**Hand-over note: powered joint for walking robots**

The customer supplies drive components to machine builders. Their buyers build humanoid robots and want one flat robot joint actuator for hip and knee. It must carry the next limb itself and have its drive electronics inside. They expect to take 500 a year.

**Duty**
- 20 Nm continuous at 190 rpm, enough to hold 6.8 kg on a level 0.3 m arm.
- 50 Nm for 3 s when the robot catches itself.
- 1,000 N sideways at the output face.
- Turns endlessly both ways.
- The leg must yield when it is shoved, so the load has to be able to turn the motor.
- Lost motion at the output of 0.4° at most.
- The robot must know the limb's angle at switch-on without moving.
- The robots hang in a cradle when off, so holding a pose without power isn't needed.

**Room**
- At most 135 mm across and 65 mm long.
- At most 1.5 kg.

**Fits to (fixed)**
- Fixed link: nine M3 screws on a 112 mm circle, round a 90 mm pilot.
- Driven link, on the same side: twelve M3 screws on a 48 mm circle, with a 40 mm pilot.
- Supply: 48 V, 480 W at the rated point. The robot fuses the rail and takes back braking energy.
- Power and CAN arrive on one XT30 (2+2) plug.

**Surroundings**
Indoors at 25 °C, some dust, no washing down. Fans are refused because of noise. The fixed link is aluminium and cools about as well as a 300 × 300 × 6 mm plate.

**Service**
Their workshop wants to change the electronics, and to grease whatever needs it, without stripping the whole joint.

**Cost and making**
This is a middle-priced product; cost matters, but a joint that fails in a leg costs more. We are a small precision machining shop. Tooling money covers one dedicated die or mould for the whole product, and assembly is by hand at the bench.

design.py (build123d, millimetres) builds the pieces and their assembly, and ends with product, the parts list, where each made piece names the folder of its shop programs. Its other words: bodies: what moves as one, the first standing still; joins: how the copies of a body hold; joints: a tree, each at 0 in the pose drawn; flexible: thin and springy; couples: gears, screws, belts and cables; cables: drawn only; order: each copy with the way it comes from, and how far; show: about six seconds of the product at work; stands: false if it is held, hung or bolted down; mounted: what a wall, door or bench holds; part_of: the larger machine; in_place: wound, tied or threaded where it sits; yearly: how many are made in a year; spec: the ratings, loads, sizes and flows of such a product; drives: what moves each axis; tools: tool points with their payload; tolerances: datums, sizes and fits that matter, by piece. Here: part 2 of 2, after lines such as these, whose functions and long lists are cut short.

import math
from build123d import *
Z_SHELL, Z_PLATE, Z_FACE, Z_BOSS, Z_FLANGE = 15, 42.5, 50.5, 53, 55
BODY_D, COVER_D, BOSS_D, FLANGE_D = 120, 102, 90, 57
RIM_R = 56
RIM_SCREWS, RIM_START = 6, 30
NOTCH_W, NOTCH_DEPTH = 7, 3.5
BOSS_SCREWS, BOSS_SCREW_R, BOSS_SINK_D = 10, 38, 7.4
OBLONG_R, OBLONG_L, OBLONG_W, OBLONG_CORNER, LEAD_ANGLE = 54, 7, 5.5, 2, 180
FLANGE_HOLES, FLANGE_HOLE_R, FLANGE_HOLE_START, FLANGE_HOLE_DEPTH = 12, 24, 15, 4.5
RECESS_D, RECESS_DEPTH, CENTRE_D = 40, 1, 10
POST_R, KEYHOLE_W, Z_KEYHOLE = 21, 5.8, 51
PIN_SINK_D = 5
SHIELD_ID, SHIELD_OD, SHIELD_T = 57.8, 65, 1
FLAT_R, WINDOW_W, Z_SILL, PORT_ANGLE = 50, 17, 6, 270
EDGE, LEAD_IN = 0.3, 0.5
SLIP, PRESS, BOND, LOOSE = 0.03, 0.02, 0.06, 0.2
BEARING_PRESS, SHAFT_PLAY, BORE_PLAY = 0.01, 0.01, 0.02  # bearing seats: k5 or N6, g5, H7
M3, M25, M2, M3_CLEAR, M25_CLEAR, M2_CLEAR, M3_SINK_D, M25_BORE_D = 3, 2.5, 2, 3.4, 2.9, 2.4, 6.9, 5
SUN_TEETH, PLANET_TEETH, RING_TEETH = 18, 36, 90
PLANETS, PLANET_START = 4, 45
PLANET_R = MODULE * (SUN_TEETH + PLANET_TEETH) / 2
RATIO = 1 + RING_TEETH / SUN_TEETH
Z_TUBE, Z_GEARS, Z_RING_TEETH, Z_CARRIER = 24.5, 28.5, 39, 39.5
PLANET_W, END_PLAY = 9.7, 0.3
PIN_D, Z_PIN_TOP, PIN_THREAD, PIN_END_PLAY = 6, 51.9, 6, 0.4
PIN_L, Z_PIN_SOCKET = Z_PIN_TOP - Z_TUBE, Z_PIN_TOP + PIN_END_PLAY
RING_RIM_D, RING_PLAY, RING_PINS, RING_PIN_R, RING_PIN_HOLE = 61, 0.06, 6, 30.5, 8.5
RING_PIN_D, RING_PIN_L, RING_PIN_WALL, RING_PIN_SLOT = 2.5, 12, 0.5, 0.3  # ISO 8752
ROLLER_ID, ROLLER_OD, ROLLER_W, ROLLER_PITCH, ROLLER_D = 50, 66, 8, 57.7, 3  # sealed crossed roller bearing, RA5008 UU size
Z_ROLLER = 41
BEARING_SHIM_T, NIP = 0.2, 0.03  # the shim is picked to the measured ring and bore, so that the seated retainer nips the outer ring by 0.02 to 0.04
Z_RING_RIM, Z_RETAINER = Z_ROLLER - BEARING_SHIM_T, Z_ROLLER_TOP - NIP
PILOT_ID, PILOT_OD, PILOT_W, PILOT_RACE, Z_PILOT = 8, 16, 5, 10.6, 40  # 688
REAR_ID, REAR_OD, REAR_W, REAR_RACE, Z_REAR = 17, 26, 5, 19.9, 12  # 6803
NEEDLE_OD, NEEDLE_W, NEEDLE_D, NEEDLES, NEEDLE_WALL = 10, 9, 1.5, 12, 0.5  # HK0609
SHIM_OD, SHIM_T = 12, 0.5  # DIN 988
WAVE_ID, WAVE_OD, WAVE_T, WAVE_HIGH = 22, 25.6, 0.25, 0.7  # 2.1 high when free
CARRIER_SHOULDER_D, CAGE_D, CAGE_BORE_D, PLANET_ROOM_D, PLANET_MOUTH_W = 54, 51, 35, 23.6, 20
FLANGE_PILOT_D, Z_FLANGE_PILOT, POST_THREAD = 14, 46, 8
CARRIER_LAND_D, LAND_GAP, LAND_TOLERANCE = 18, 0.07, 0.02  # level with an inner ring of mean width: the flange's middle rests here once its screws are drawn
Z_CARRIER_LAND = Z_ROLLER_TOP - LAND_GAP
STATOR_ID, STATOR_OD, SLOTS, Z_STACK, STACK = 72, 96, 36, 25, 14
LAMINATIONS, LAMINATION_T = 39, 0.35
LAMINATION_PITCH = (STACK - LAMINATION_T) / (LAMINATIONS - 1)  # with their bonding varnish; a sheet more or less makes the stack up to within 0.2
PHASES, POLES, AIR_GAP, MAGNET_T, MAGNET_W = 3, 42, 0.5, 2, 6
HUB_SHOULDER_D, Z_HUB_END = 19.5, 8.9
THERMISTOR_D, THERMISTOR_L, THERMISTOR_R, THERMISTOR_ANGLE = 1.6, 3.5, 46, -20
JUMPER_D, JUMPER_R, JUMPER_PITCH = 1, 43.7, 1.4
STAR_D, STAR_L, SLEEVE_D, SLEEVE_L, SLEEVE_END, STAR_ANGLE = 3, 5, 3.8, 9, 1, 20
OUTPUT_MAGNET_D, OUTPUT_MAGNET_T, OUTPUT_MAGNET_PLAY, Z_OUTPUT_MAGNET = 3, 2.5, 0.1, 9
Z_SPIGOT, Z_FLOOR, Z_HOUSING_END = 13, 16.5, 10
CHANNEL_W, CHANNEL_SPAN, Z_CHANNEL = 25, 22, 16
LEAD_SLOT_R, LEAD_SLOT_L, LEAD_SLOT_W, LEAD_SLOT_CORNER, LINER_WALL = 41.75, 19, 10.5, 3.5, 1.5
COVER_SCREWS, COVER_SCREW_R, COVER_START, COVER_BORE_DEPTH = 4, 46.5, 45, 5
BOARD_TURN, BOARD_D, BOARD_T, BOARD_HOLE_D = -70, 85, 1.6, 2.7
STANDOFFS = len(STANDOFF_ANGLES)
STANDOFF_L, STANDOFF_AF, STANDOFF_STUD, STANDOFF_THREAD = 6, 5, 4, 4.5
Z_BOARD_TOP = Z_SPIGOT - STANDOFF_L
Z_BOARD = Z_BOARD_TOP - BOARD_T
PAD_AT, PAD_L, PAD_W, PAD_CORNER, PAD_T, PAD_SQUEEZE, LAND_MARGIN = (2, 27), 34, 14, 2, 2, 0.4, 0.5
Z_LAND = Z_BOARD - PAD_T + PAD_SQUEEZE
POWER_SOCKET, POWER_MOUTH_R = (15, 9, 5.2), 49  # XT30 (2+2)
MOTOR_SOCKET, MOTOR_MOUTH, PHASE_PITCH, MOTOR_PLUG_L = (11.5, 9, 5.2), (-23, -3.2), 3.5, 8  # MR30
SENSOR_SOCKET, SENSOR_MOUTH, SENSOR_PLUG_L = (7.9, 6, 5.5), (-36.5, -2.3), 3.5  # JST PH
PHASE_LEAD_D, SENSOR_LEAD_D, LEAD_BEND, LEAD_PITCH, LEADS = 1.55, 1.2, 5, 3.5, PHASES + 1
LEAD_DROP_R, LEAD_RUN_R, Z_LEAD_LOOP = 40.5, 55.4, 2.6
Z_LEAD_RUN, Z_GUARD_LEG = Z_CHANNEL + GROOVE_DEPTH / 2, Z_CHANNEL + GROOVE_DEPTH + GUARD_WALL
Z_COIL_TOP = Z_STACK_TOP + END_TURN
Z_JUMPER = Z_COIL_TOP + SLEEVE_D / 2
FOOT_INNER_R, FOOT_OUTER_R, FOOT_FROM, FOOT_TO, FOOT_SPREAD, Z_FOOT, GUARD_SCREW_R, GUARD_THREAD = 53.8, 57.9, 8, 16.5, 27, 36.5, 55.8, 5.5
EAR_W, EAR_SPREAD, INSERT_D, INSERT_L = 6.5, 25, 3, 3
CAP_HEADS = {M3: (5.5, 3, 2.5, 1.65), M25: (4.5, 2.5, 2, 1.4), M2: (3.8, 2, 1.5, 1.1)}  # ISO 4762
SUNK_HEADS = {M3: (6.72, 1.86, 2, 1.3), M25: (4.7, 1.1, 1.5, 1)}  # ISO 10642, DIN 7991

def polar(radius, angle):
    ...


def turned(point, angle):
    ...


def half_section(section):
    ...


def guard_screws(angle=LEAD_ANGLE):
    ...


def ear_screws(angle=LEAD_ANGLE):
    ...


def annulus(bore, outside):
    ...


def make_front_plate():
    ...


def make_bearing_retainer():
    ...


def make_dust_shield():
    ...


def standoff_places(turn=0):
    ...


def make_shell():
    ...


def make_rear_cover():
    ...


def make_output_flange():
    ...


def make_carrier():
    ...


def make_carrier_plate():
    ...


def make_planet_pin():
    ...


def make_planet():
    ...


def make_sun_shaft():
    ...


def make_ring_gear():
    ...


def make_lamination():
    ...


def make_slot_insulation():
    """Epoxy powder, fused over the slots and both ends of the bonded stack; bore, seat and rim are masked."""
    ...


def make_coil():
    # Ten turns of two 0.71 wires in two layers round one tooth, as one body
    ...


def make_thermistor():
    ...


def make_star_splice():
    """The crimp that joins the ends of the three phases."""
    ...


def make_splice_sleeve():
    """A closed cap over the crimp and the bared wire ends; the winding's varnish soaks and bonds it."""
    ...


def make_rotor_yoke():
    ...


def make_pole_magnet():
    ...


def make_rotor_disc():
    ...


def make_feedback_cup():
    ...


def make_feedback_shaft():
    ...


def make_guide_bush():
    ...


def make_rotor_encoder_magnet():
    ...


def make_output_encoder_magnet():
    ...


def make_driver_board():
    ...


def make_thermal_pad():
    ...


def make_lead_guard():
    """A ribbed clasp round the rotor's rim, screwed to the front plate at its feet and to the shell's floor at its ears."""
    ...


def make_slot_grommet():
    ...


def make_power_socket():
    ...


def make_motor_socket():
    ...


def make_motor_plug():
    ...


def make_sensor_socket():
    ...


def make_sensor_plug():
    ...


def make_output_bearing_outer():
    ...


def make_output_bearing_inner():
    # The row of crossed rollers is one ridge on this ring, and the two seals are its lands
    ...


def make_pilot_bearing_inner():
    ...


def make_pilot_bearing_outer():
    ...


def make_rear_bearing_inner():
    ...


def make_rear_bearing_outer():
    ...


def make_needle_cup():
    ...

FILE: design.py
def make_needle_cage():
    middle, room = (PIN_D + NEEDLE_D) / 2, NEEDLE_W - 2 * NEEDLE_WALL
    with BuildPart() as cage:
        Cylinder(middle + 0.25 * NEEDLE_D, room - 0.2)
        Cylinder(middle - 0.2 * NEEDLE_D, room, mode=Mode.SUBTRACT)
        with PolarLocations(middle, NEEDLES):
            Cylinder(NEEDLE_D / 2 - 0.01, room - 0.4 * NEEDLE_D - 0.6)
    return cage.part


def make_thrust_washer():
    with BuildPart() as washer:
        with BuildSketch():
            Circle(SHIM_OD / 2)
            Circle(PIN_D / 2 + SLIP, mode=Mode.SUBTRACT)
        extrude(amount=SHIM_T)
    return washer.part


def make_wave_washer():
    wave = (WAVE_HIGH - WAVE_T) / 2
    rims = [Edge.make_spline([(*polar(d / 2, a), wave + polar(wave, 3 * a)[0]) for a in range(0, 360, 10)], periodic=True) for d in (WAVE_ID, WAVE_OD)]
    with BuildPart() as washer:
        extrude(Face.make_surface_from_curves(*rims), amount=WAVE_T, dir=(0, 0, 1))
    return washer.part


def make_bearing_shim():
    with BuildPart() as shim:
        extrude(annulus(RING_RIM_D, ROLLER_OD - LOOSE), BEARING_SHIM_T, dir=(0, 0, 1))
    return shim.part


def make_spring_pin():
    with BuildPart() as pin:
        with Locations((0, 0, RING_PIN_L / 2)):
            Cylinder(RING_PIN_D / 2, RING_PIN_L)
            chamfer(pin.edges().filter_by(GeomType.CIRCLE), RING_PIN_WALL / 2)
            Cylinder(RING_PIN_D / 2 - RING_PIN_WALL, RING_PIN_L, mode=Mode.SUBTRACT)
        with Locations((0, -RING_PIN_D / 2, RING_PIN_L / 2)):  # the slot lies in the line of the load
            Box(RING_PIN_SLOT, RING_PIN_D, RING_PIN_L, mode=Mode.SUBTRACT)
    return pin.part


def make_guard_insert():
    with BuildPart() as insert:
        extrude(annulus(M2, INSERT_D), INSERT_L, dir=(0, 0, -1))
    return insert.part


def make_standoff():
    with BuildPart() as standoff:
        with BuildSketch():
            RegularPolygon(STANDOFF_AF / 2, 6, major_radius=False)
        extrude(amount=STANDOFF_L)
        with BuildSketch():
            Circle(M25 / 2)
        extrude(amount=-STANDOFF_STUD)
        with Locations((0, 0, STANDOFF_L)):
            Hole(M25 / 2, STANDOFF_THREAD)
    return standoff.part


def socket_screw(section, top, key, key_depth):
    with BuildPart() as screw:
        revolve(half_section(section), Axis.Z)
        with BuildSketch(Plane.XY.offset(top)):
            RegularPolygon(key / 2, 6, major_radius=False)
        extrude(amount=-key_depth, mode=Mode.SUBTRACT)
    return screw.part


def cap_screw(thread, length):
    head, high, key, key_depth = CAP_HEADS[thread]
    return socket_screw([(0, -length), (thread / 2, -length, EDGE), (thread / 2, 0), (head / 2, 0), (head / 2, high, 0.25), (0, high)], high, key, key_depth)


def sunk_screw(thread, length):
    head, high, key, key_depth = SUNK_HEADS[thread]
    return socket_screw([(0, -length), (thread / 2, -length, EDGE), (thread / 2, -high), (head / 2, 0), (0, 0)], 0, key, key_depth)


def make_rim_screw():
    return cap_screw(M3, 10)


def make_flange_screw():
    return cap_screw(M3, 8)


def make_pin_screw():
    return sunk_screw(M25, 6)


def make_board_screw():
    return cap_screw(M25, 5)


def make_cover_screw():
    return cap_screw(M25, 12)


def make_guard_screw():
    return cap_screw(M2, 10)


def make_ear_screw():
    return cap_screw(M2, 6)


def make_retainer_screw():
    return sunk_screw(M3, 8)


def make_carrier_screw():
    return sunk_screw(M3, 10)



STAND = Plane((0, 0, BODY_D / 2), x_dir=(0, -1, 0), z_dir=(-1, 0, 0)).location
BOARD, GUARD = STAND * Rot(Z=BOARD_TURN), STAND * Rot(Z=LEAD_ANGLE)
FLIP = Rot(X=180)
FRONT, REAR = [-1, 0, 0], [1, 0, 0]


def level(z, turn=0):
    return STAND * Pos(Z=z) * Rot(Z=turn)


def around(radius, count, start, z):
    return [level(z, start + 360 * k / count) * Pos(X=radius) for k in range(count)]


def planets(z):
    return around(PLANET_R, PLANETS, PLANET_START, z)


def point(x, y, z, frame=STAND):
    return [round(v, 3) for v in (frame * Pos(x, y, z)).position]


def heading(x, y, z, frame=BOARD):
    return [round(v, 4) for v in ((frame * Pos(x, y, z)).position - frame.position).normalized()]


def sunk(thread, sink):
    """How far a countersunk head lies under the face."""
    return (sink - SUNK_HEADS[thread][0]) / 2


Z_PLANET = Z_GEARS + SHIM_T + END_PLAY / 2
Z_NEEDLE = Z_PLANET + PLANET_W / 2
SUN_PLACE = level(0, PLANET_START)
MOTOR_PLACE, SENSOR_PLACE = BOARD * Pos(*MOTOR_MOUTH, Z_BOARD_TOP), BOARD * Pos(*SENSOR_MOUTH, Z_BOARD_TOP)
THERMISTOR_PLACE = level(Z_COIL_TOP + THERMISTOR_D / 2, LEAD_ANGLE + THERMISTOR_ANGLE) * Pos(X=THERMISTOR_R) * Rot(Z=90)
STAR_PLACE = level(Z_JUMPER, LEAD_ANGLE + STAR_ANGLE) * Pos(JUMPER_R, -SLEEVE_L / 2) * Rot(X=-90)


def through(frame, x, y, z, *way):
    return ["housing", point(x, y, z, frame), heading(*way, frame)]


def groove(k):
    return (k - (LEADS - 1) / 2) * LEAD_PITCH


def lead(plug_x, plug_y, plug_z, k, end, diameter, finish):
    """From its plug in a slack loop through the board's notch, up through the floor's grommet, and along groove k of the guard to the winding."""
    bend, corner, y = LEAD_BEND, LEAD_BEND * (1 - math.sqrt(0.5)), groove(k)
    dive = math.acos(1 - (plug_z - Z_LEAD_LOOP) / (2 * bend))
    low_y, rise = plug_y - 2 * bend * math.sin(dive), Vector(turned((LEAD_DROP_R, y), LEAD_ANGLE - BOARD_TURN))
    knee = Vector(plug_x, low_y - bend / 2, Z_LEAD_LOOP)
    along = (rise - Vector(knee.X, knee.Y)).normalized()
    loop = [(plug_x, plug_y, plug_z, 0, -1, 0), (plug_x, (plug_y + low_y) / 2, (plug_z + Z_LEAD_LOOP) / 2, 0, -math.cos(dive), -math.sin(dive)),
            (plug_x, low_y, Z_LEAD_LOOP, 0, -1, 0), (*(knee + along * bend / 2), *along), (*(rise - along * bend + Vector(0, 0, Z_LEAD_LOOP)), *along),
            (*(rise - along * corner + Vector(0, 0, Z_LEAD_LOOP + corner)), along.X, along.Y, 1), (rise.X, rise.Y, Z_LEAD_LOOP + bend, 0, 0, 1)]
    run = [(LEAD_DROP_R, Z_LEAD_RUN - bend, 0, 1), (LEAD_DROP_R + corner, Z_LEAD_RUN - corner, 1, 1), (LEAD_DROP_R + bend, Z_LEAD_RUN, 1, 0),
           (LEAD_RUN_R - bend, Z_LEAD_RUN, 1, 0), (LEAD_RUN_R - corner, Z_LEAD_RUN + corner, 1, 1), (LEAD_RUN_R, Z_LEAD_RUN + bend, 0, 1),
           (LEAD_RUN_R, Z_JUMPER - bend, 0, 1), (LEAD_RUN_R - corner, Z_JUMPER - corner, -1, 1), (LEAD_RUN_R - bend, Z_JUMPER, -1, 0)]
    way = [*[through(BOARD, *p) for p in loop], *[through(GUARD, x, y, z, out, 0, up) for x, z, out, up in run], end]
    return {"d": diameter, "finish": finish, "through": way}


def phase(k, finish):
    # A phase's lead, and its sleeved winding wire, which dips into each of the phase's twelve coils on its way to the star point
    y, radius, steps = groove(k + 2), JUMPER_R - k * JUMPER_PITCH, SLOTS // PHASES
    start, end = math.degrees(math.asin(y / radius)), STAR_ANGLE - 360 + math.degrees(1.5 * SLEEVE_L / JUMPER_R)
    way = [through(GUARD, *polar(radius, a), Z_JUMPER, *polar(1, a - 90), 0) for a in (start + (end - start) * n / steps for n in range(steps + 1))]
    way += [through(STAR_PLACE, *polar(JUMPER_D * 0.6, 90 + k * 120), z, 0, 0, -1) for z in (SLEEVE_L + JUMPER_D, SLEEVE_END + STAR_L)]
    return [lead(MOTOR_MOUTH[0] + k * PHASE_PITCH, MOTOR_MOUTH[1] - MOTOR_PLUG_L, Z_BOARD_TOP + MOTOR_SOCKET[2] / 2, k + 2,
                 through(GUARD, *polar(radius, start), Z_JUMPER, -1, 0, 0), PHASE_LEAD_D, finish),
            {"d": JUMPER_D, "finish": "copper", "through": way}]


if __name__ == "__main__":
    lamination, coil, magnet, planet, pin = make_lamination(), make_coil(), make_pole_magnet(), make_planet(), make_planet_pin()
    needle_cup, needle_cage, washer, spring_pin, standoff = make_needle_cup(), make_needle_cage(), make_thrust_washer(), make_spring_pin(), make_standoff()
    rim_screw, retainer_screw, cover_screw, board_screw = make_rim_screw(), make_retainer_screw(), make_cover_screw(), make_board_screw()
    flange_screw, pin_screw, carrier_screw, guard_screw = make_flange_screw(), make_pin_screw(), make_carrier_screw(), make_guard_screw()
    guard_insert, ear_screw = make_guard_insert(), make_ear_screw()
    assembly = Compound(children=[
        STAND * make_front_plate(),  # Front plate-1
        STAND * make_bearing_retainer(),  # Bearing retainer-1
        STAND * make_shell(),  # Shell-1
        STAND * make_rear_cover(),  # Rear cover-1
        level(Z_BOSS - SHIELD_T) * make_dust_shield(),  # Dust shield-1
        *[place * rim_screw for place in around(RIM_R, RIM_SCREWS, RIM_START, Z_FACE - NOTCH_DEPTH)],  # Rim screw
        *[place * retainer_screw for place in around(BOSS_SCREW_R, BOSS_SCREWS, 0, Z_BOSS - sunk(M3, BOSS_SINK_D))],  # Retainer screw
        *[place * FLIP * cover_screw for place in around(COVER_SCREW_R, COVER_SCREWS, COVER_START, COVER_BORE_DEPTH)],  # Cover screw
        STAND * make_ring_gear(),  # Ring gear-1
        *[place * spring_pin for place in around(RING_PIN_R, RING_PINS, 0, Z_TUBE)],  # Spring pin
        level(Z_RING_RIM) * make_bearing_shim(),  # Bearing shim-1
        level(Z_ROLLER) * make_output_bearing_outer(),  # Output bearing outer-1
        level(Z_ROLLER) * make_output_bearing_inner(),  # Output bearing inner-1
        STAND * make_output_flange(),  # Output flange-1
        STAND * make_carrier(),  # Carrier-1
        STAND * make_carrier_plate(),  # Carrier plate-1
        *[place * pin for place in planets(Z_TUBE)],  # Planet pin
        *[place * Rot(Z=(k + 1) * 180 / PLANET_TEETH) * planet for k, place in enumerate(planets(Z_PLANET))],  # Planet
        *[place * needle_cup for place in planets(Z_NEEDLE)],  # Needle cup
        *[place * needle_cage for place in planets(Z_NEEDLE)],  # Needle cage
        *[place * washer for place in planets(Z_CARRIER - SHIM_T) + planets(Z_GEARS)],  # Thrust washer
        *[place * flange_screw for place in around(POST_R, PLANETS, 0, Z_KEYHOLE)],  # Flange screw
        *[place * pin_screw for place in planets(Z_FLANGE - RECESS_DEPTH - sunk(M25, PIN_SINK_D))],  # Pin screw
        *[place * FLIP * carrier_screw for place in around(POST_R, PLANETS, 0, Z_TUBE + sunk(M3, M3_SINK_D))],  # Carrier screw
        STAND * make_feedback_cup(),  # Feedback cup-1
        STAND * make_feedback_shaft(),  # Feedback shaft-1
        level(Z_OUTPUT_MAGNET) * make_output_encoder_magnet(),  # Output encoder magnet-1
        level(Z_PILOT) * make_pilot_bearing_outer(),  # Pilot bearing outer-1
        level(Z_PILOT) * make_pilot_bearing_inner(),  # Pilot bearing inner-1
        *[level(Z_STACK + k * LAMINATION_PITCH) * lamination for k in range(LAMINATIONS)],  # Lamination
        level(Z_STACK) * make_slot_insulation(),  # Slot insulation-1
        *[place * coil for place in around(0, SLOTS, 0, Z_STACK + STACK / 2)],  # Coil
        THERMISTOR_PLACE * make_thermistor(),  # Thermistor-1
        STAR_PLACE * make_star_splice(),  # Star splice-1
        STAR_PLACE * make_splice_sleeve(),  # Splice sleeve-1
        SUN_PLACE * make_sun_shaft(),  # Sun shaft-1
        SUN_PLACE * make_rotor_disc(),  # Rotor disc-1
        STAND * make_rotor_yoke(),  # Rotor yoke-1
        *[place * magnet for place in around(0, POLES, PLANET_START, Z_STACK)],  # Pole magnet
        STAND * make_guide_bush(),  # Guide bush-1
        level(Z_HUB_END) * make_rotor_encoder_magnet(),  # Rotor encoder magnet-1
        level(Z_REAR) * make_rear_bearing_inner(),  # Rear bearing inner-1
        level(Z_REAR) * make_rear_bearing_outer(),  # Rear bearing outer-1
        level(Z_REAR - WAVE_HIGH) * make_wave_washer(),  # Wave washer-1
        GUARD * make_lead_guard(),  # Lead guard-1
        *[STAND * Pos(*place, Z_FOOT) * FLIP * guard_screw for place in guard_screws()],  # Guard screw
        *[STAND * Pos(*place, Z_CHANNEL) * FLIP * guard_insert for place in ear_screws()],  # Guard insert
        *[STAND * Pos(*place, Z_SPIGOT) * FLIP * ear_screw for place in ear_screws()],  # Ear screw
        GUARD * Pos(LEAD_SLOT_R, 0, Z_SPIGOT) * make_slot_grommet(),  # Slot grommet-1
        *[BOARD * Pos(*place, Z_SPIGOT) * FLIP * standoff for place in standoff_places()],  # Standoff
        level(Z_BOARD, BOARD_TURN) * make_driver_board(),  # Driver board-1
        *[BOARD * Pos(*place, Z_BOARD) * FLIP * board_screw for place in standoff_places()],  # Board screw
        level(Z_BOARD_TOP, PORT_ANGLE + 90) * Pos(Y=-POWER_MOUTH_R) * make_power_socket(),  # Power socket-1
        MOTOR_PLACE * make_motor_socket(),  # Motor socket-1
        MOTOR_PLACE * make_motor_plug(),  # Motor plug-1
        SENSOR_PLACE * make_sensor_socket(),  # Sensor socket-1
        SENSOR_PLACE * make_sensor_plug(),  # Sensor plug-1
        BOARD * Pos(*PAD_AT, Z_LAND) * make_thermal_pad(),  # Thermal pad-1
    ])


def copies(name, last, first=1):
    return [f"{name}-{k}" for k in range(first, last + 1)]


def put(names, way, travel):
    return {"put": [names] if isinstance(names, str) else names, "from": way, "travel": travel}


def plug_in(name, stroke):
    """Through the board's notch, then along the board into its socket."""
    return {"put": [name], "path": [[stroke * v for v in heading(0, -1, 0)], [Z_SHELL * v for v in REAR]]}


def thread(male, diameter, pitch, z0, z1):
    return {"male": male, "d": diameter, "pitch": pitch, "from": [0, 0, z0], "to": [0, 0, z1]}


EACH_PLANET = range(1, PLANETS + 1)
CENTRE = point(0, 0, Z_ROLLER + ROLLER_W / 2)
HOUSING_ALLOY, COVER_ALLOY, GEAR_STEEL = "aluminium 7075-T6", "aluminium 6061-T6", "case-hardening steel 16MnCr5"
ROLLER_BEARING = {"bought": "crossed roller bearing 50 x 66 x 8, sealed on both sides, 7.2 kN", "material": "bearing steel", "finish": "ground steel"}
NEEDLE_BEARING = {"bought": "drawn cup needle bearing HK0609, 6 x 10 x 9", "material": "bearing steel", "finish": "bright steel"}
MOTOR_CONNECTOR = {"material": "PA6", "finish": "yellow plastic", "grams": 1.5}
SENSOR_CONNECTOR = {"material": "PA6", "finish": "white plastic", "grams": 0.2}
EARS = len(ear_screws())

product = {
    "name": "Flat robot joint actuator 120, 6:1",
    "yearly": 500,
    "part_of": "humanoid robot's hip or knee",
    "stands": False,
    "mounted": ["Front plate-1"],
    "pieces": {
        "Front plate": {"folder": "front_plate", "material": HOUSING_ALLOY, "finish": "black anodised"},
        "Bearing retainer": {"folder": "bearing_retainer", "material": HOUSING_ALLOY, "finish": "black anodised"},
        "Dust shield": {"folder": "dust_shield", "material": "aluminium 5052-H32", "finish": "aluminium"},
        "Shell": {"folder": "shell", "material": HOUSING_ALLOY, "finish": "black anodised"},
        "Rear cover": {"folder": "rear_cover", "material": COVER_ALLOY, "finish": "black anodised"},
        "Output flange": {"folder": "output_flange", "material": HOUSING_ALLOY, "finish": "nickel"},
        "Carrier": {"folder": "carrier", "material": HOUSING_ALLOY, "finish": "aluminium"},
        "Carrier plate": {"folder": "carrier_plate", "material": HOUSING_ALLOY, "finish": "aluminium"},
        "Planet pin": {"folder": "planet_pin", "material": GEAR_STEEL, "finish": "ground steel", "threads": [thread(False, M25, 0.45, PIN_L, PIN_L - PIN_THREAD + 0.7)]},
        "Planet": {"folder": "planet", "material": GEAR_STEEL, "finish": "steel"},
        "Sun shaft": {"folder": "sun_shaft", "material": GEAR_STEEL, "finish": "steel"},
        "Ring gear": {"folder": "ring_gear", "material": "alloy steel 42CrMo4", "finish": "steel"},
        "Lamination": {"folder": "lamination", "material": "electrical steel M270-35A", "finish": "steel"},
        "Rotor disc": {"folder": "rotor_disc", "material": HOUSING_ALLOY, "finish": "aluminium"},
        "Rotor yoke": {"folder": "rotor_yoke", "material": "mild steel S235", "finish": "zinc steel"},
        "Feedback cup": {"folder": "feedback_cup", "material": COVER_ALLOY, "finish": "black anodised"},
        "Feedback shaft": {"folder": "feedback_shaft", "material": "stainless steel 303", "finish": "stainless steel"},
        "Guide bush": {"folder": "guide_bush", "material": "phosphor bronze", "finish": "bronze"},
        "Driver board": {"folder": "driver_board", "material": "FR4", "finish": "green"},
        "Thermal pad": {"folder": "thermal_pad", "material": "silicone", "finish": "light blue rubber"},  # a ceramic-filled gap pad of 3 W/mK
        "Lead guard": {"folder": "lead_guard", "material": "PA12", "finish": "black plastic"},
        "Slot grommet": {"folder": "slot_grommet", "material": "rubber EPDM", "finish": "black rubber"},
        "Slot insulation": {"bought": "epoxy resin powder for stator slots, class H, fused 0.15 thick", "material": "resin", "finish": "green plastic", "grams": 3},
        "Coil": {"bought": "enamelled copper wire 2 x 0.71, class H, 10 turns", "material": "copper", "finish": "copper", "grams": 2.95},
        "Thermistor": {"bought": "NTC thermistor 10k, glass bead", "material": "glass", "finish": "black plastic", "grams": 0.05},
        "Star splice": {"bought": "crimp splice for magnet wire, 2.5 mm2, tinned brass", "material": "brass", "finish": "brass", "grams": 0.25},
        "Splice sleeve": {"bought": "closed insulating cap 3 x 9 for winding joints, aramid paper, class H, 600 V", "material": "aramid paper", "finish": "paper", "grams": 0.04},

        "Pole magnet": {"bought": "arc magnet 14 x 6 x 2, neodymium N42SH", "material": "neodymium magnet", "finish": "nickel", "grams": 1.24},
        "Rotor encoder magnet": {"bought": "encoder ring magnet 21 x 15 x 2.5, 14 poles on its face, neodymium N35SH", "material": "neodymium magnet", "finish": "nickel", "grams": 3.2},
        "Output encoder magnet": {"bought": "disc magnet 3 x 2.5, magnetised across, neodymium N35SH", "material": "neodymium magnet", "finish": "nickel", "grams": 0.13},
        "Output bearing outer": {**ROLLER_BEARING, "grams": 42},
        "Output bearing inner": {**ROLLER_BEARING, "grams": 38},
        "Pilot bearing outer": {"bought": "BEARING 688"},
        "Pilot bearing inner": {"bought": "BEARING 688"},
        "Rear bearing outer": {"bought": "BEARING 6803"},
        "Rear bearing inner": {"bought": "BEARING 6803"},
        "Needle cup": {**NEEDLE_BEARING, "grams": 1.38},
        "Needle cage": {**NEEDLE_BEARING, "grams": 1.12},
        "Thrust washer": {"bought": "shim ring 6 x 12 x 0.5, steel, DIN 988", "material": "steel strip, cold rolled", "finish": "steel", "grams": 0.33},
        "Wave washer": {"bought": "wave spring washer for bearing 6803, 25.6 x 22 x 0.25, 30 N", "material": "spring steel", "finish": "bright steel", "grams": 0.27, "flexible": True},
        "Bearing shim": {"bought": "shim ring 61 x 65.8 x 0.2, stainless steel, from a set of 0.1 to 0.4 in steps of 0.02", "material": "stainless steel 304", "finish": "stainless steel", "grams": 0.75},
        "Spring pin": {"bought": "slotted spring pin ISO 8752 2.5 x 12, heavy duty, 4.38 kN", "material": "spring steel", "finish": "oiled spring steel", "grams": 0.274, "flexible": True},
        "Guard insert": {"bought": "INSERT M2x3"},
        "Standoff": {"bought": "male-female hexagon standoff M2.5 x 6 + 4, 5 across flats, brass", "material": "brass", "finish": "brass", "grams": 1.08,
                     "threads": [thread(True, M25, 0.45, 0, -STANDOFF_STUD), thread(False, M25, 0.45, STANDOFF_L, STANDOFF_L - STANDOFF_THREAD)]},
        "Rim screw": {"bought": "ISO4762 M3x10", "finish": "blackened steel"},
        "Retainer screw": {"bought": "ISO10642 M3x8", "finish": "blackened steel"},
        "Flange screw": {"bought": "ISO4762 M3x8", "finish": "blackened steel"},
        "Pin screw": {"bought": "countersunk socket screw DIN 7991 M2.5x6, 10.9", "material": "steel", "finish": "blackened steel", "grams": 0.26,
                      "threads": [thread(True, M25, 0.45, -SUNK_HEADS[M25][1], -6)]},
        "Carrier screw": {"bought": "ISO10642 M3x10", "finish": "blackened steel"},
        "Guard screw": {"bought": "ISO4762 M2x10"},
        "Ear screw": {"bought": "ISO4762 M2x6"},
        "Board screw": {"bought": "ISO4762 M2.5x5"},
        "Cover screw": {"bought": "ISO4762 M2.5x12", "finish": "blackened steel"},
        "Power socket": {"bought": "XT30 (2+2) right-angle board socket, 15 A, 30 A peak", "material": "PA6", "finish": "black plastic", "grams": 2},
        "Motor socket": {"bought": "MR30 right-angle board socket, 3 poles, 15 A, 30 A peak", **MOTOR_CONNECTOR},
        "Motor plug": {"bought": "MR30 cable plug, 3 poles, 15 A, 30 A peak", **MOTOR_CONNECTOR},
        "Sensor socket": {"bought": "JST PH right-angle board socket, 2 poles, 105 C", **SENSOR_CONNECTOR},
        "Sensor plug": {"bought": "JST PH cable plug, 2 poles, 105 C", **SENSOR_CONNECTOR},
    },
    # The same four pins are tight in carrier and flange: the sockets are reamed through the carrier's holes, and the two are marked and stay a pair.
    "tolerances": {
        "together": [["Carrier", "Output flange"]],
        "Carrier": {"datums": [[0, (ROLLER_ID + CARRIER_SHOULDER_D) / 4, Z_ROLLER], [(ROLLER_ID - SHAFT_PLAY) / 2, 0, Z_ROLLER + ROLLER_W / 2]],
                    "features": [{"at": [(FLANGE_PILOT_D + CARRIER_LAND_D) / 4, 0, Z_CARRIER_LAND], "place": LAND_TOLERANCE}]},
    },
    "bodies": {
        "housing": ["Front plate-1"],
        "output": ["Output flange-1", "Carrier-1", "Carrier plate-1", "Output bearing inner-1", "Pilot bearing outer-1", "Feedback cup-1", "Feedback shaft-1",
                   "Output encoder magnet-1", *copies("Thrust washer", 2 * PLANETS),
                   *[c for name in ("Planet pin", "Needle cage", "Flange screw", "Pin screw", "Carrier screw") for c in copies(name, PLANETS)]],
        "rotor": ["Rotor disc-1", "Rotor yoke-1", "Sun shaft-1", "Guide bush-1", "Rotor encoder magnet-1", "Pilot bearing inner-1",
                  "Rear bearing inner-1", *copies("Pole magnet", POLES)],
        **{f"planet {k}": [f"Planet-{k}", f"Needle cup-{k}"] for k in EACH_PLANET},
    },
    # All screws are set with medium thread locker. Bonded seats take retaining compound, and the pole magnets heat-cured epoxy.
    # Gears, needles and guide bush take 3 g of lithium-complex PAO grease, NLGI 2, -40 to 150 C. The ball bearings are shielded and greased for life.
    "joins": [
        *[[a, b, "glue"] for a, b in zip(copies("Lamination", LAMINATIONS), copies("Lamination", LAMINATIONS, 2))],
        *[[c, "Front plate-1", "glue"] for c in copies("Lamination", LAMINATIONS)],
        ["Slot insulation-1", f"Lamination-{LAMINATIONS}", "glue"],  # fused on the whole stack
        *[[c, "Slot insulation-1", "glue"] for c in copies("Coil", SLOTS)],  # wound on and varnished
        ["Thermistor-1", "Coil-17", "glue"],
        ["Star splice-1", "Splice sleeve-1", "glue"],
        ["Splice sleeve-1", "Coil-21", "glue"],  # laced down and varnished with the winding
        *[[c, "Rotor yoke-1", "glue"] for c in copies("Pole magnet", POLES)],
        *[[c, into, "press"] for c in copies("Spring pin", RING_PINS) for into in ("Front plate-1", "Ring gear-1")],
        *[[c, "Carrier-1", "press"] for c in copies("Planet pin", PLANETS)],  # up to their collars
        *[[c, "Output flange-1", "press"] for c in copies("Planet pin", PLANETS)],  # 0.6 kN each, against an anvil under their rear ends
        *[[c, "Lead guard-1", "press"] for c in copies("Guard insert", EARS)],
        *[[f"Needle cup-{k}", f"Planet-{k}", "press"] for k in EACH_PLANET],
        ["Dust shield-1", "Bearing retainer-1", "glue"],
        ["Pilot bearing outer-1", "Carrier-1", "press"],
        ["Feedback cup-1", "Output flange-1", "glue"],
        ["Feedback shaft-1", "Feedback cup-1", "press"],
        ["Output encoder magnet-1", "Feedback shaft-1", "glue"],
        ["Rotor yoke-1", "Rotor disc-1", "glue"],
        ["Sun shaft-1", "Rotor disc-1", "press"],
        ["Guide bush-1", "Rotor disc-1", "glue"],
        ["Rear bearing inner-1", "Rotor disc-1", "press"],
        ["Rotor encoder magnet-1", "Rotor disc-1", "glue"],
        *[[f"{name} socket-1", "Driver board-1", "solder"] for name in ("Power", "Motor", "Sensor")],
        *[[f"{name} plug-1", f"{name} socket-1", "press"] for name in ("Motor", "Sensor")],  # held by the friction of their contacts, and drawn by hand
        ["Thermal pad-1", "Rear cover-1", "glue"],  # it sticks by its own tack
        ["Slot grommet-1", "Shell-1", "glue"],
    ],
    "joints": [
        {"name": "output", "type": "hinge", "on": "housing", "moves": "output", "at": CENTRE, "axis": FRONT},
        {"name": "rotor", "type": "hinge", "on": "housing", "moves": "rotor", "at": point(0, 0, Z_REAR + REAR_W / 2), "axis": FRONT},
        *[{"name": f"planet {k}", "type": "hinge", "on": "output", "moves": f"planet {k}", "at": point(0, 0, PLANET_W / 2, place), "axis": FRONT}
          for k, place in zip(EACH_PLANET, planets(Z_PLANET))],
    ],
    "couples": [
        *[{"follows": f"planet {k}", "drive": "output", "ratio": -RING_TEETH / PLANET_TEETH, "between": [f"Planet-{k}", "Ring gear-1"]} for k in EACH_PLANET],
        {"follows": "rotor", "drive": "output", "ratio": RATIO, "between": ["Sun shaft-1", "Planet-1"]},
    ],
    # 0.25 N m a peak ampere cold and 0.23 hot: 3.45 N m at 10.7 A rms and 8.6 N m at 27 A rms, times 6, less 3% in the gears; 190 rpm under load at 48 V.
    # The rated torque is continuous at 25 C with the front plate bolted, with heat paste, to an aluminium link that cools like a plate of 300 x 300 x 6.
    # Of 80 W lost (57 W in the copper) that leaves the housing near 70 C and the winding near 100 C. The peak is for 3 s.
    # With less cooling the driver turns the current down, from 120 C in the winding or 85 C at the bridges: in free air it holds 14 N m.
    "drives": [{"joint": "output", "by": ["Coil-1", "Rotor yoke-1"], "rated": 20, "peak": 50, "speed": 1140, "brake": False}],
    # The rated torque holds this load on a level arm of 0.3 m, and 30 N m are left to speed it up. The arm is the robot's, so the load stands at the flange
    "tools": [{"on": "Output flange-1", "at": point(0, 0, Z_FLANGE), "payload_kg": 6.8}],
    # 48 V, 10 A rated and 25 A peak: from the robot through the power socket to the three half bridges. The robot fuses this rail, takes back its braking energy, and cuts it with the stop button.
    # If the rail opens while the joint brakes, a comparator trips at 56 V within 2 us and turns on the three low-side switches: the shorted winding takes the energy, at 40 A peak after a first swing of 63 A.
    # 12 V, 0.12 A: step-down converter on the board, for the gate drivers and the 3.3 V regulator.
    # 3.3 V, 0.1 A: processor, CAN transceiver, current amplifiers and both encoder chips, which face their magnets and need no cable.
    # Motor: half bridges, motor socket, three AWG 18 thin-wall ETFE leads, 10.7 A rms rated and 27 A rms for seconds, to the star-connected coils.
    # Winding thermistor: a twin lead to the sensor socket. CAN: the two small pins of the power socket. There is no brake and no fan.
    # The leads are bedded in silicone in the guard's grooves, which takes any pull off the winding, and are free for 48 from there to their plugs.
    # The thermistor's two cores are one cable
    "cables": [
        *phase(-1, "red plastic"), *phase(0, "yellow plastic"), *phase(1, "blue plastic"),
        lead(SENSOR_MOUTH[0], SENSOR_MOUTH[1] - SENSOR_PLUG_L, Z_BOARD_TOP + SENSOR_SOCKET[2] / 2, 0,
             through(THERMISTOR_PLACE, THERMISTOR_L / 2, 0, 0, -1, 0, 0), SENSOR_LEAD_D, "white plastic"),
    ],
    "order": [
        {"put": ["Front plate-1"]},
        put("Ring gear-1", FRONT, 25),
        put(copies("Spring pin", RING_PINS), REAR, 15),
        put("Bearing shim-1", FRONT, 12),
        # The sheets carry a bonding varnish. They are stacked on a grooved mandrel, and pressed and baked as one.
        {"group": "stator", "steps": [
            {"put": ["Lamination-1"]},
            *[put(c, FRONT, 5) for c in copies("Lamination", LAMINATIONS, 2)],
            {"put": ["Slot insulation-1"], "in_place": "poured"},
            *[{"put": [c], "in_place": "wound"} for c in copies("Coil", SLOTS)],
            put(["Thermistor-1", "Star splice-1"], FRONT, 5),
            put("Splice sleeve-1", heading(0, 0, -1, STAR_PLACE), 7)]},
        put("@stator", REAR, 24),
        *[{"group": f"planet {k}", "steps": [{"put": [f"Planet-{k}"]}, put([f"Needle cup-{k}", f"Needle cage-{k}"], FRONT, 12)]} for k in EACH_PLANET],
        {"group": "carrier", "steps": [
            {"put": ["Carrier-1"]},
            put(["Pilot bearing outer-1", "Pilot bearing inner-1"], REAR, 20),
            put(copies("Planet pin", PLANETS), REAR, 28),
            put(copies("Thrust washer", PLANETS), REAR, 18),
            *[put(f"@planet {k}", REAR, 18) for k in EACH_PLANET],
            put(copies("Thrust washer", 2 * PLANETS, PLANETS + 1), REAR, 8),
            put("Carrier plate-1", REAR, 8),
            put(copies("Carrier screw", PLANETS), REAR, 12),
            put(["Output bearing outer-1", "Output bearing inner-1"], FRONT, 14),
            # The pins stand on four studs of the anvil while the flange is pressed on, so no force passes the rollers or the pins' seats in the carrier.
            put("Output flange-1", FRONT, 8),
            put(copies("Pin screw", PLANETS), FRONT, 12),
            put(copies("Flange screw", PLANETS), FRONT, 14)]},
        put("@carrier", FRONT, 30),
        {"group": "retainer", "steps": [{"put": ["Bearing retainer-1"]}, put("Dust shield-1", FRONT, 4)]},
        put("@retainer", FRONT, 10),
        put(copies("Retainer screw", BOSS_SCREWS), FRONT, 12),
        {"group": "rotor", "steps": [
            {"put": ["Rotor disc-1"]},
            put("Rotor yoke-1", FRONT, 10),
            put(copies("Pole magnet", POLES), FRONT, 18),
            put("Sun shaft-1", FRONT, 22),
            put("Guide bush-1", REAR, 13),
            put(["Rear bearing outer-1", "Rear bearing inner-1"], REAR, 10),
            put("Rotor encoder magnet-1", REAR, 6)]},
        # A fixture is bolted to the flange, and centred in its open centre bore. Its ground mandrel of 5 enters the sun 10 before the magnets reach the stack.
        # Three jack screws in the disc bear on the stator's tube and let the rotor down, while the carrier is rocked to mesh. The fixture stays until the shell is on.
        put("@rotor", REAR, 40),
        {"group": "guard", "steps": [{"put": ["Lead guard-1"]}, put(copies("Guard insert", EARS), REAR, 5)]},
        put("@guard", heading(1, 0, 0, GUARD), 28),
        put(copies("Guard screw", len(guard_screws())), REAR, 28),
        # The leads are laid in their grooves in plain sight. Their plugs hang 60 below the guard, and pass the grommet while the shell's rim is still 30 clear of it.
        {"group": "shell", "steps": [{"put": ["Shell-1"]}, put("Slot grommet-1", REAR, 8), put("Wave washer-1", FRONT, 35)]},
        put("@shell", REAR, 36),
        put(copies("Rim screw", RIM_SCREWS), FRONT, 16),
        put(copies("Ear screw", EARS), REAR, 10),
        {"group": "feedback", "steps": [{"put": ["Feedback cup-1"]}, put("Feedback shaft-1", REAR, 6), put("Output encoder magnet-1", REAR, 5)]},
        put("@feedback", FRONT, 48),
        put(copies("Standoff", STANDOFFS), REAR, 12),
        {"group": "driver", "steps": [{"put": ["Driver board-1"]}, put(["Power socket-1", "Motor socket-1", "Sensor socket-1"], FRONT, 6)]},
        put("@driver", REAR, 12),
        put(copies("Board screw", STANDOFFS), REAR, 8),
        plug_in("Motor plug-1", 9.5),
        plug_in("Sensor plug-1", 6),
        {"group": "cover", "steps": [{"put": ["Rear cover-1"]}, put("Thermal pad-1", FRONT, 14)]},
        put("@cover", REAR, 18),
        put(copies("Cover screw", COVER_SCREWS), REAR, 20),
    ],
    "show": [{"move": {"output": 120}, "seconds": 1.5}, {"move": {"output": -90}, "seconds": 2}, {"move": {"output": 360}, "seconds": 2.5}],
    "spec": {
        "size": [Z_FLANGE, BODY_D, BODY_D],
        "grams": 1200,
        "volts": 48, "watts": 480,
        "mates": [["Output flange-1", f"PCD {2 * FLANGE_HOLE_R}"], ["Front plate-1", f"PCD {2 * RIM_R}"]],
        "loads": [{"joint": "output", "newton_metres": 50}, {"on": "Output flange-1", "newtons": 1000, "way": [0, 0, -1], "at": point(0, 0, Z_FLANGE)}],
    },
}
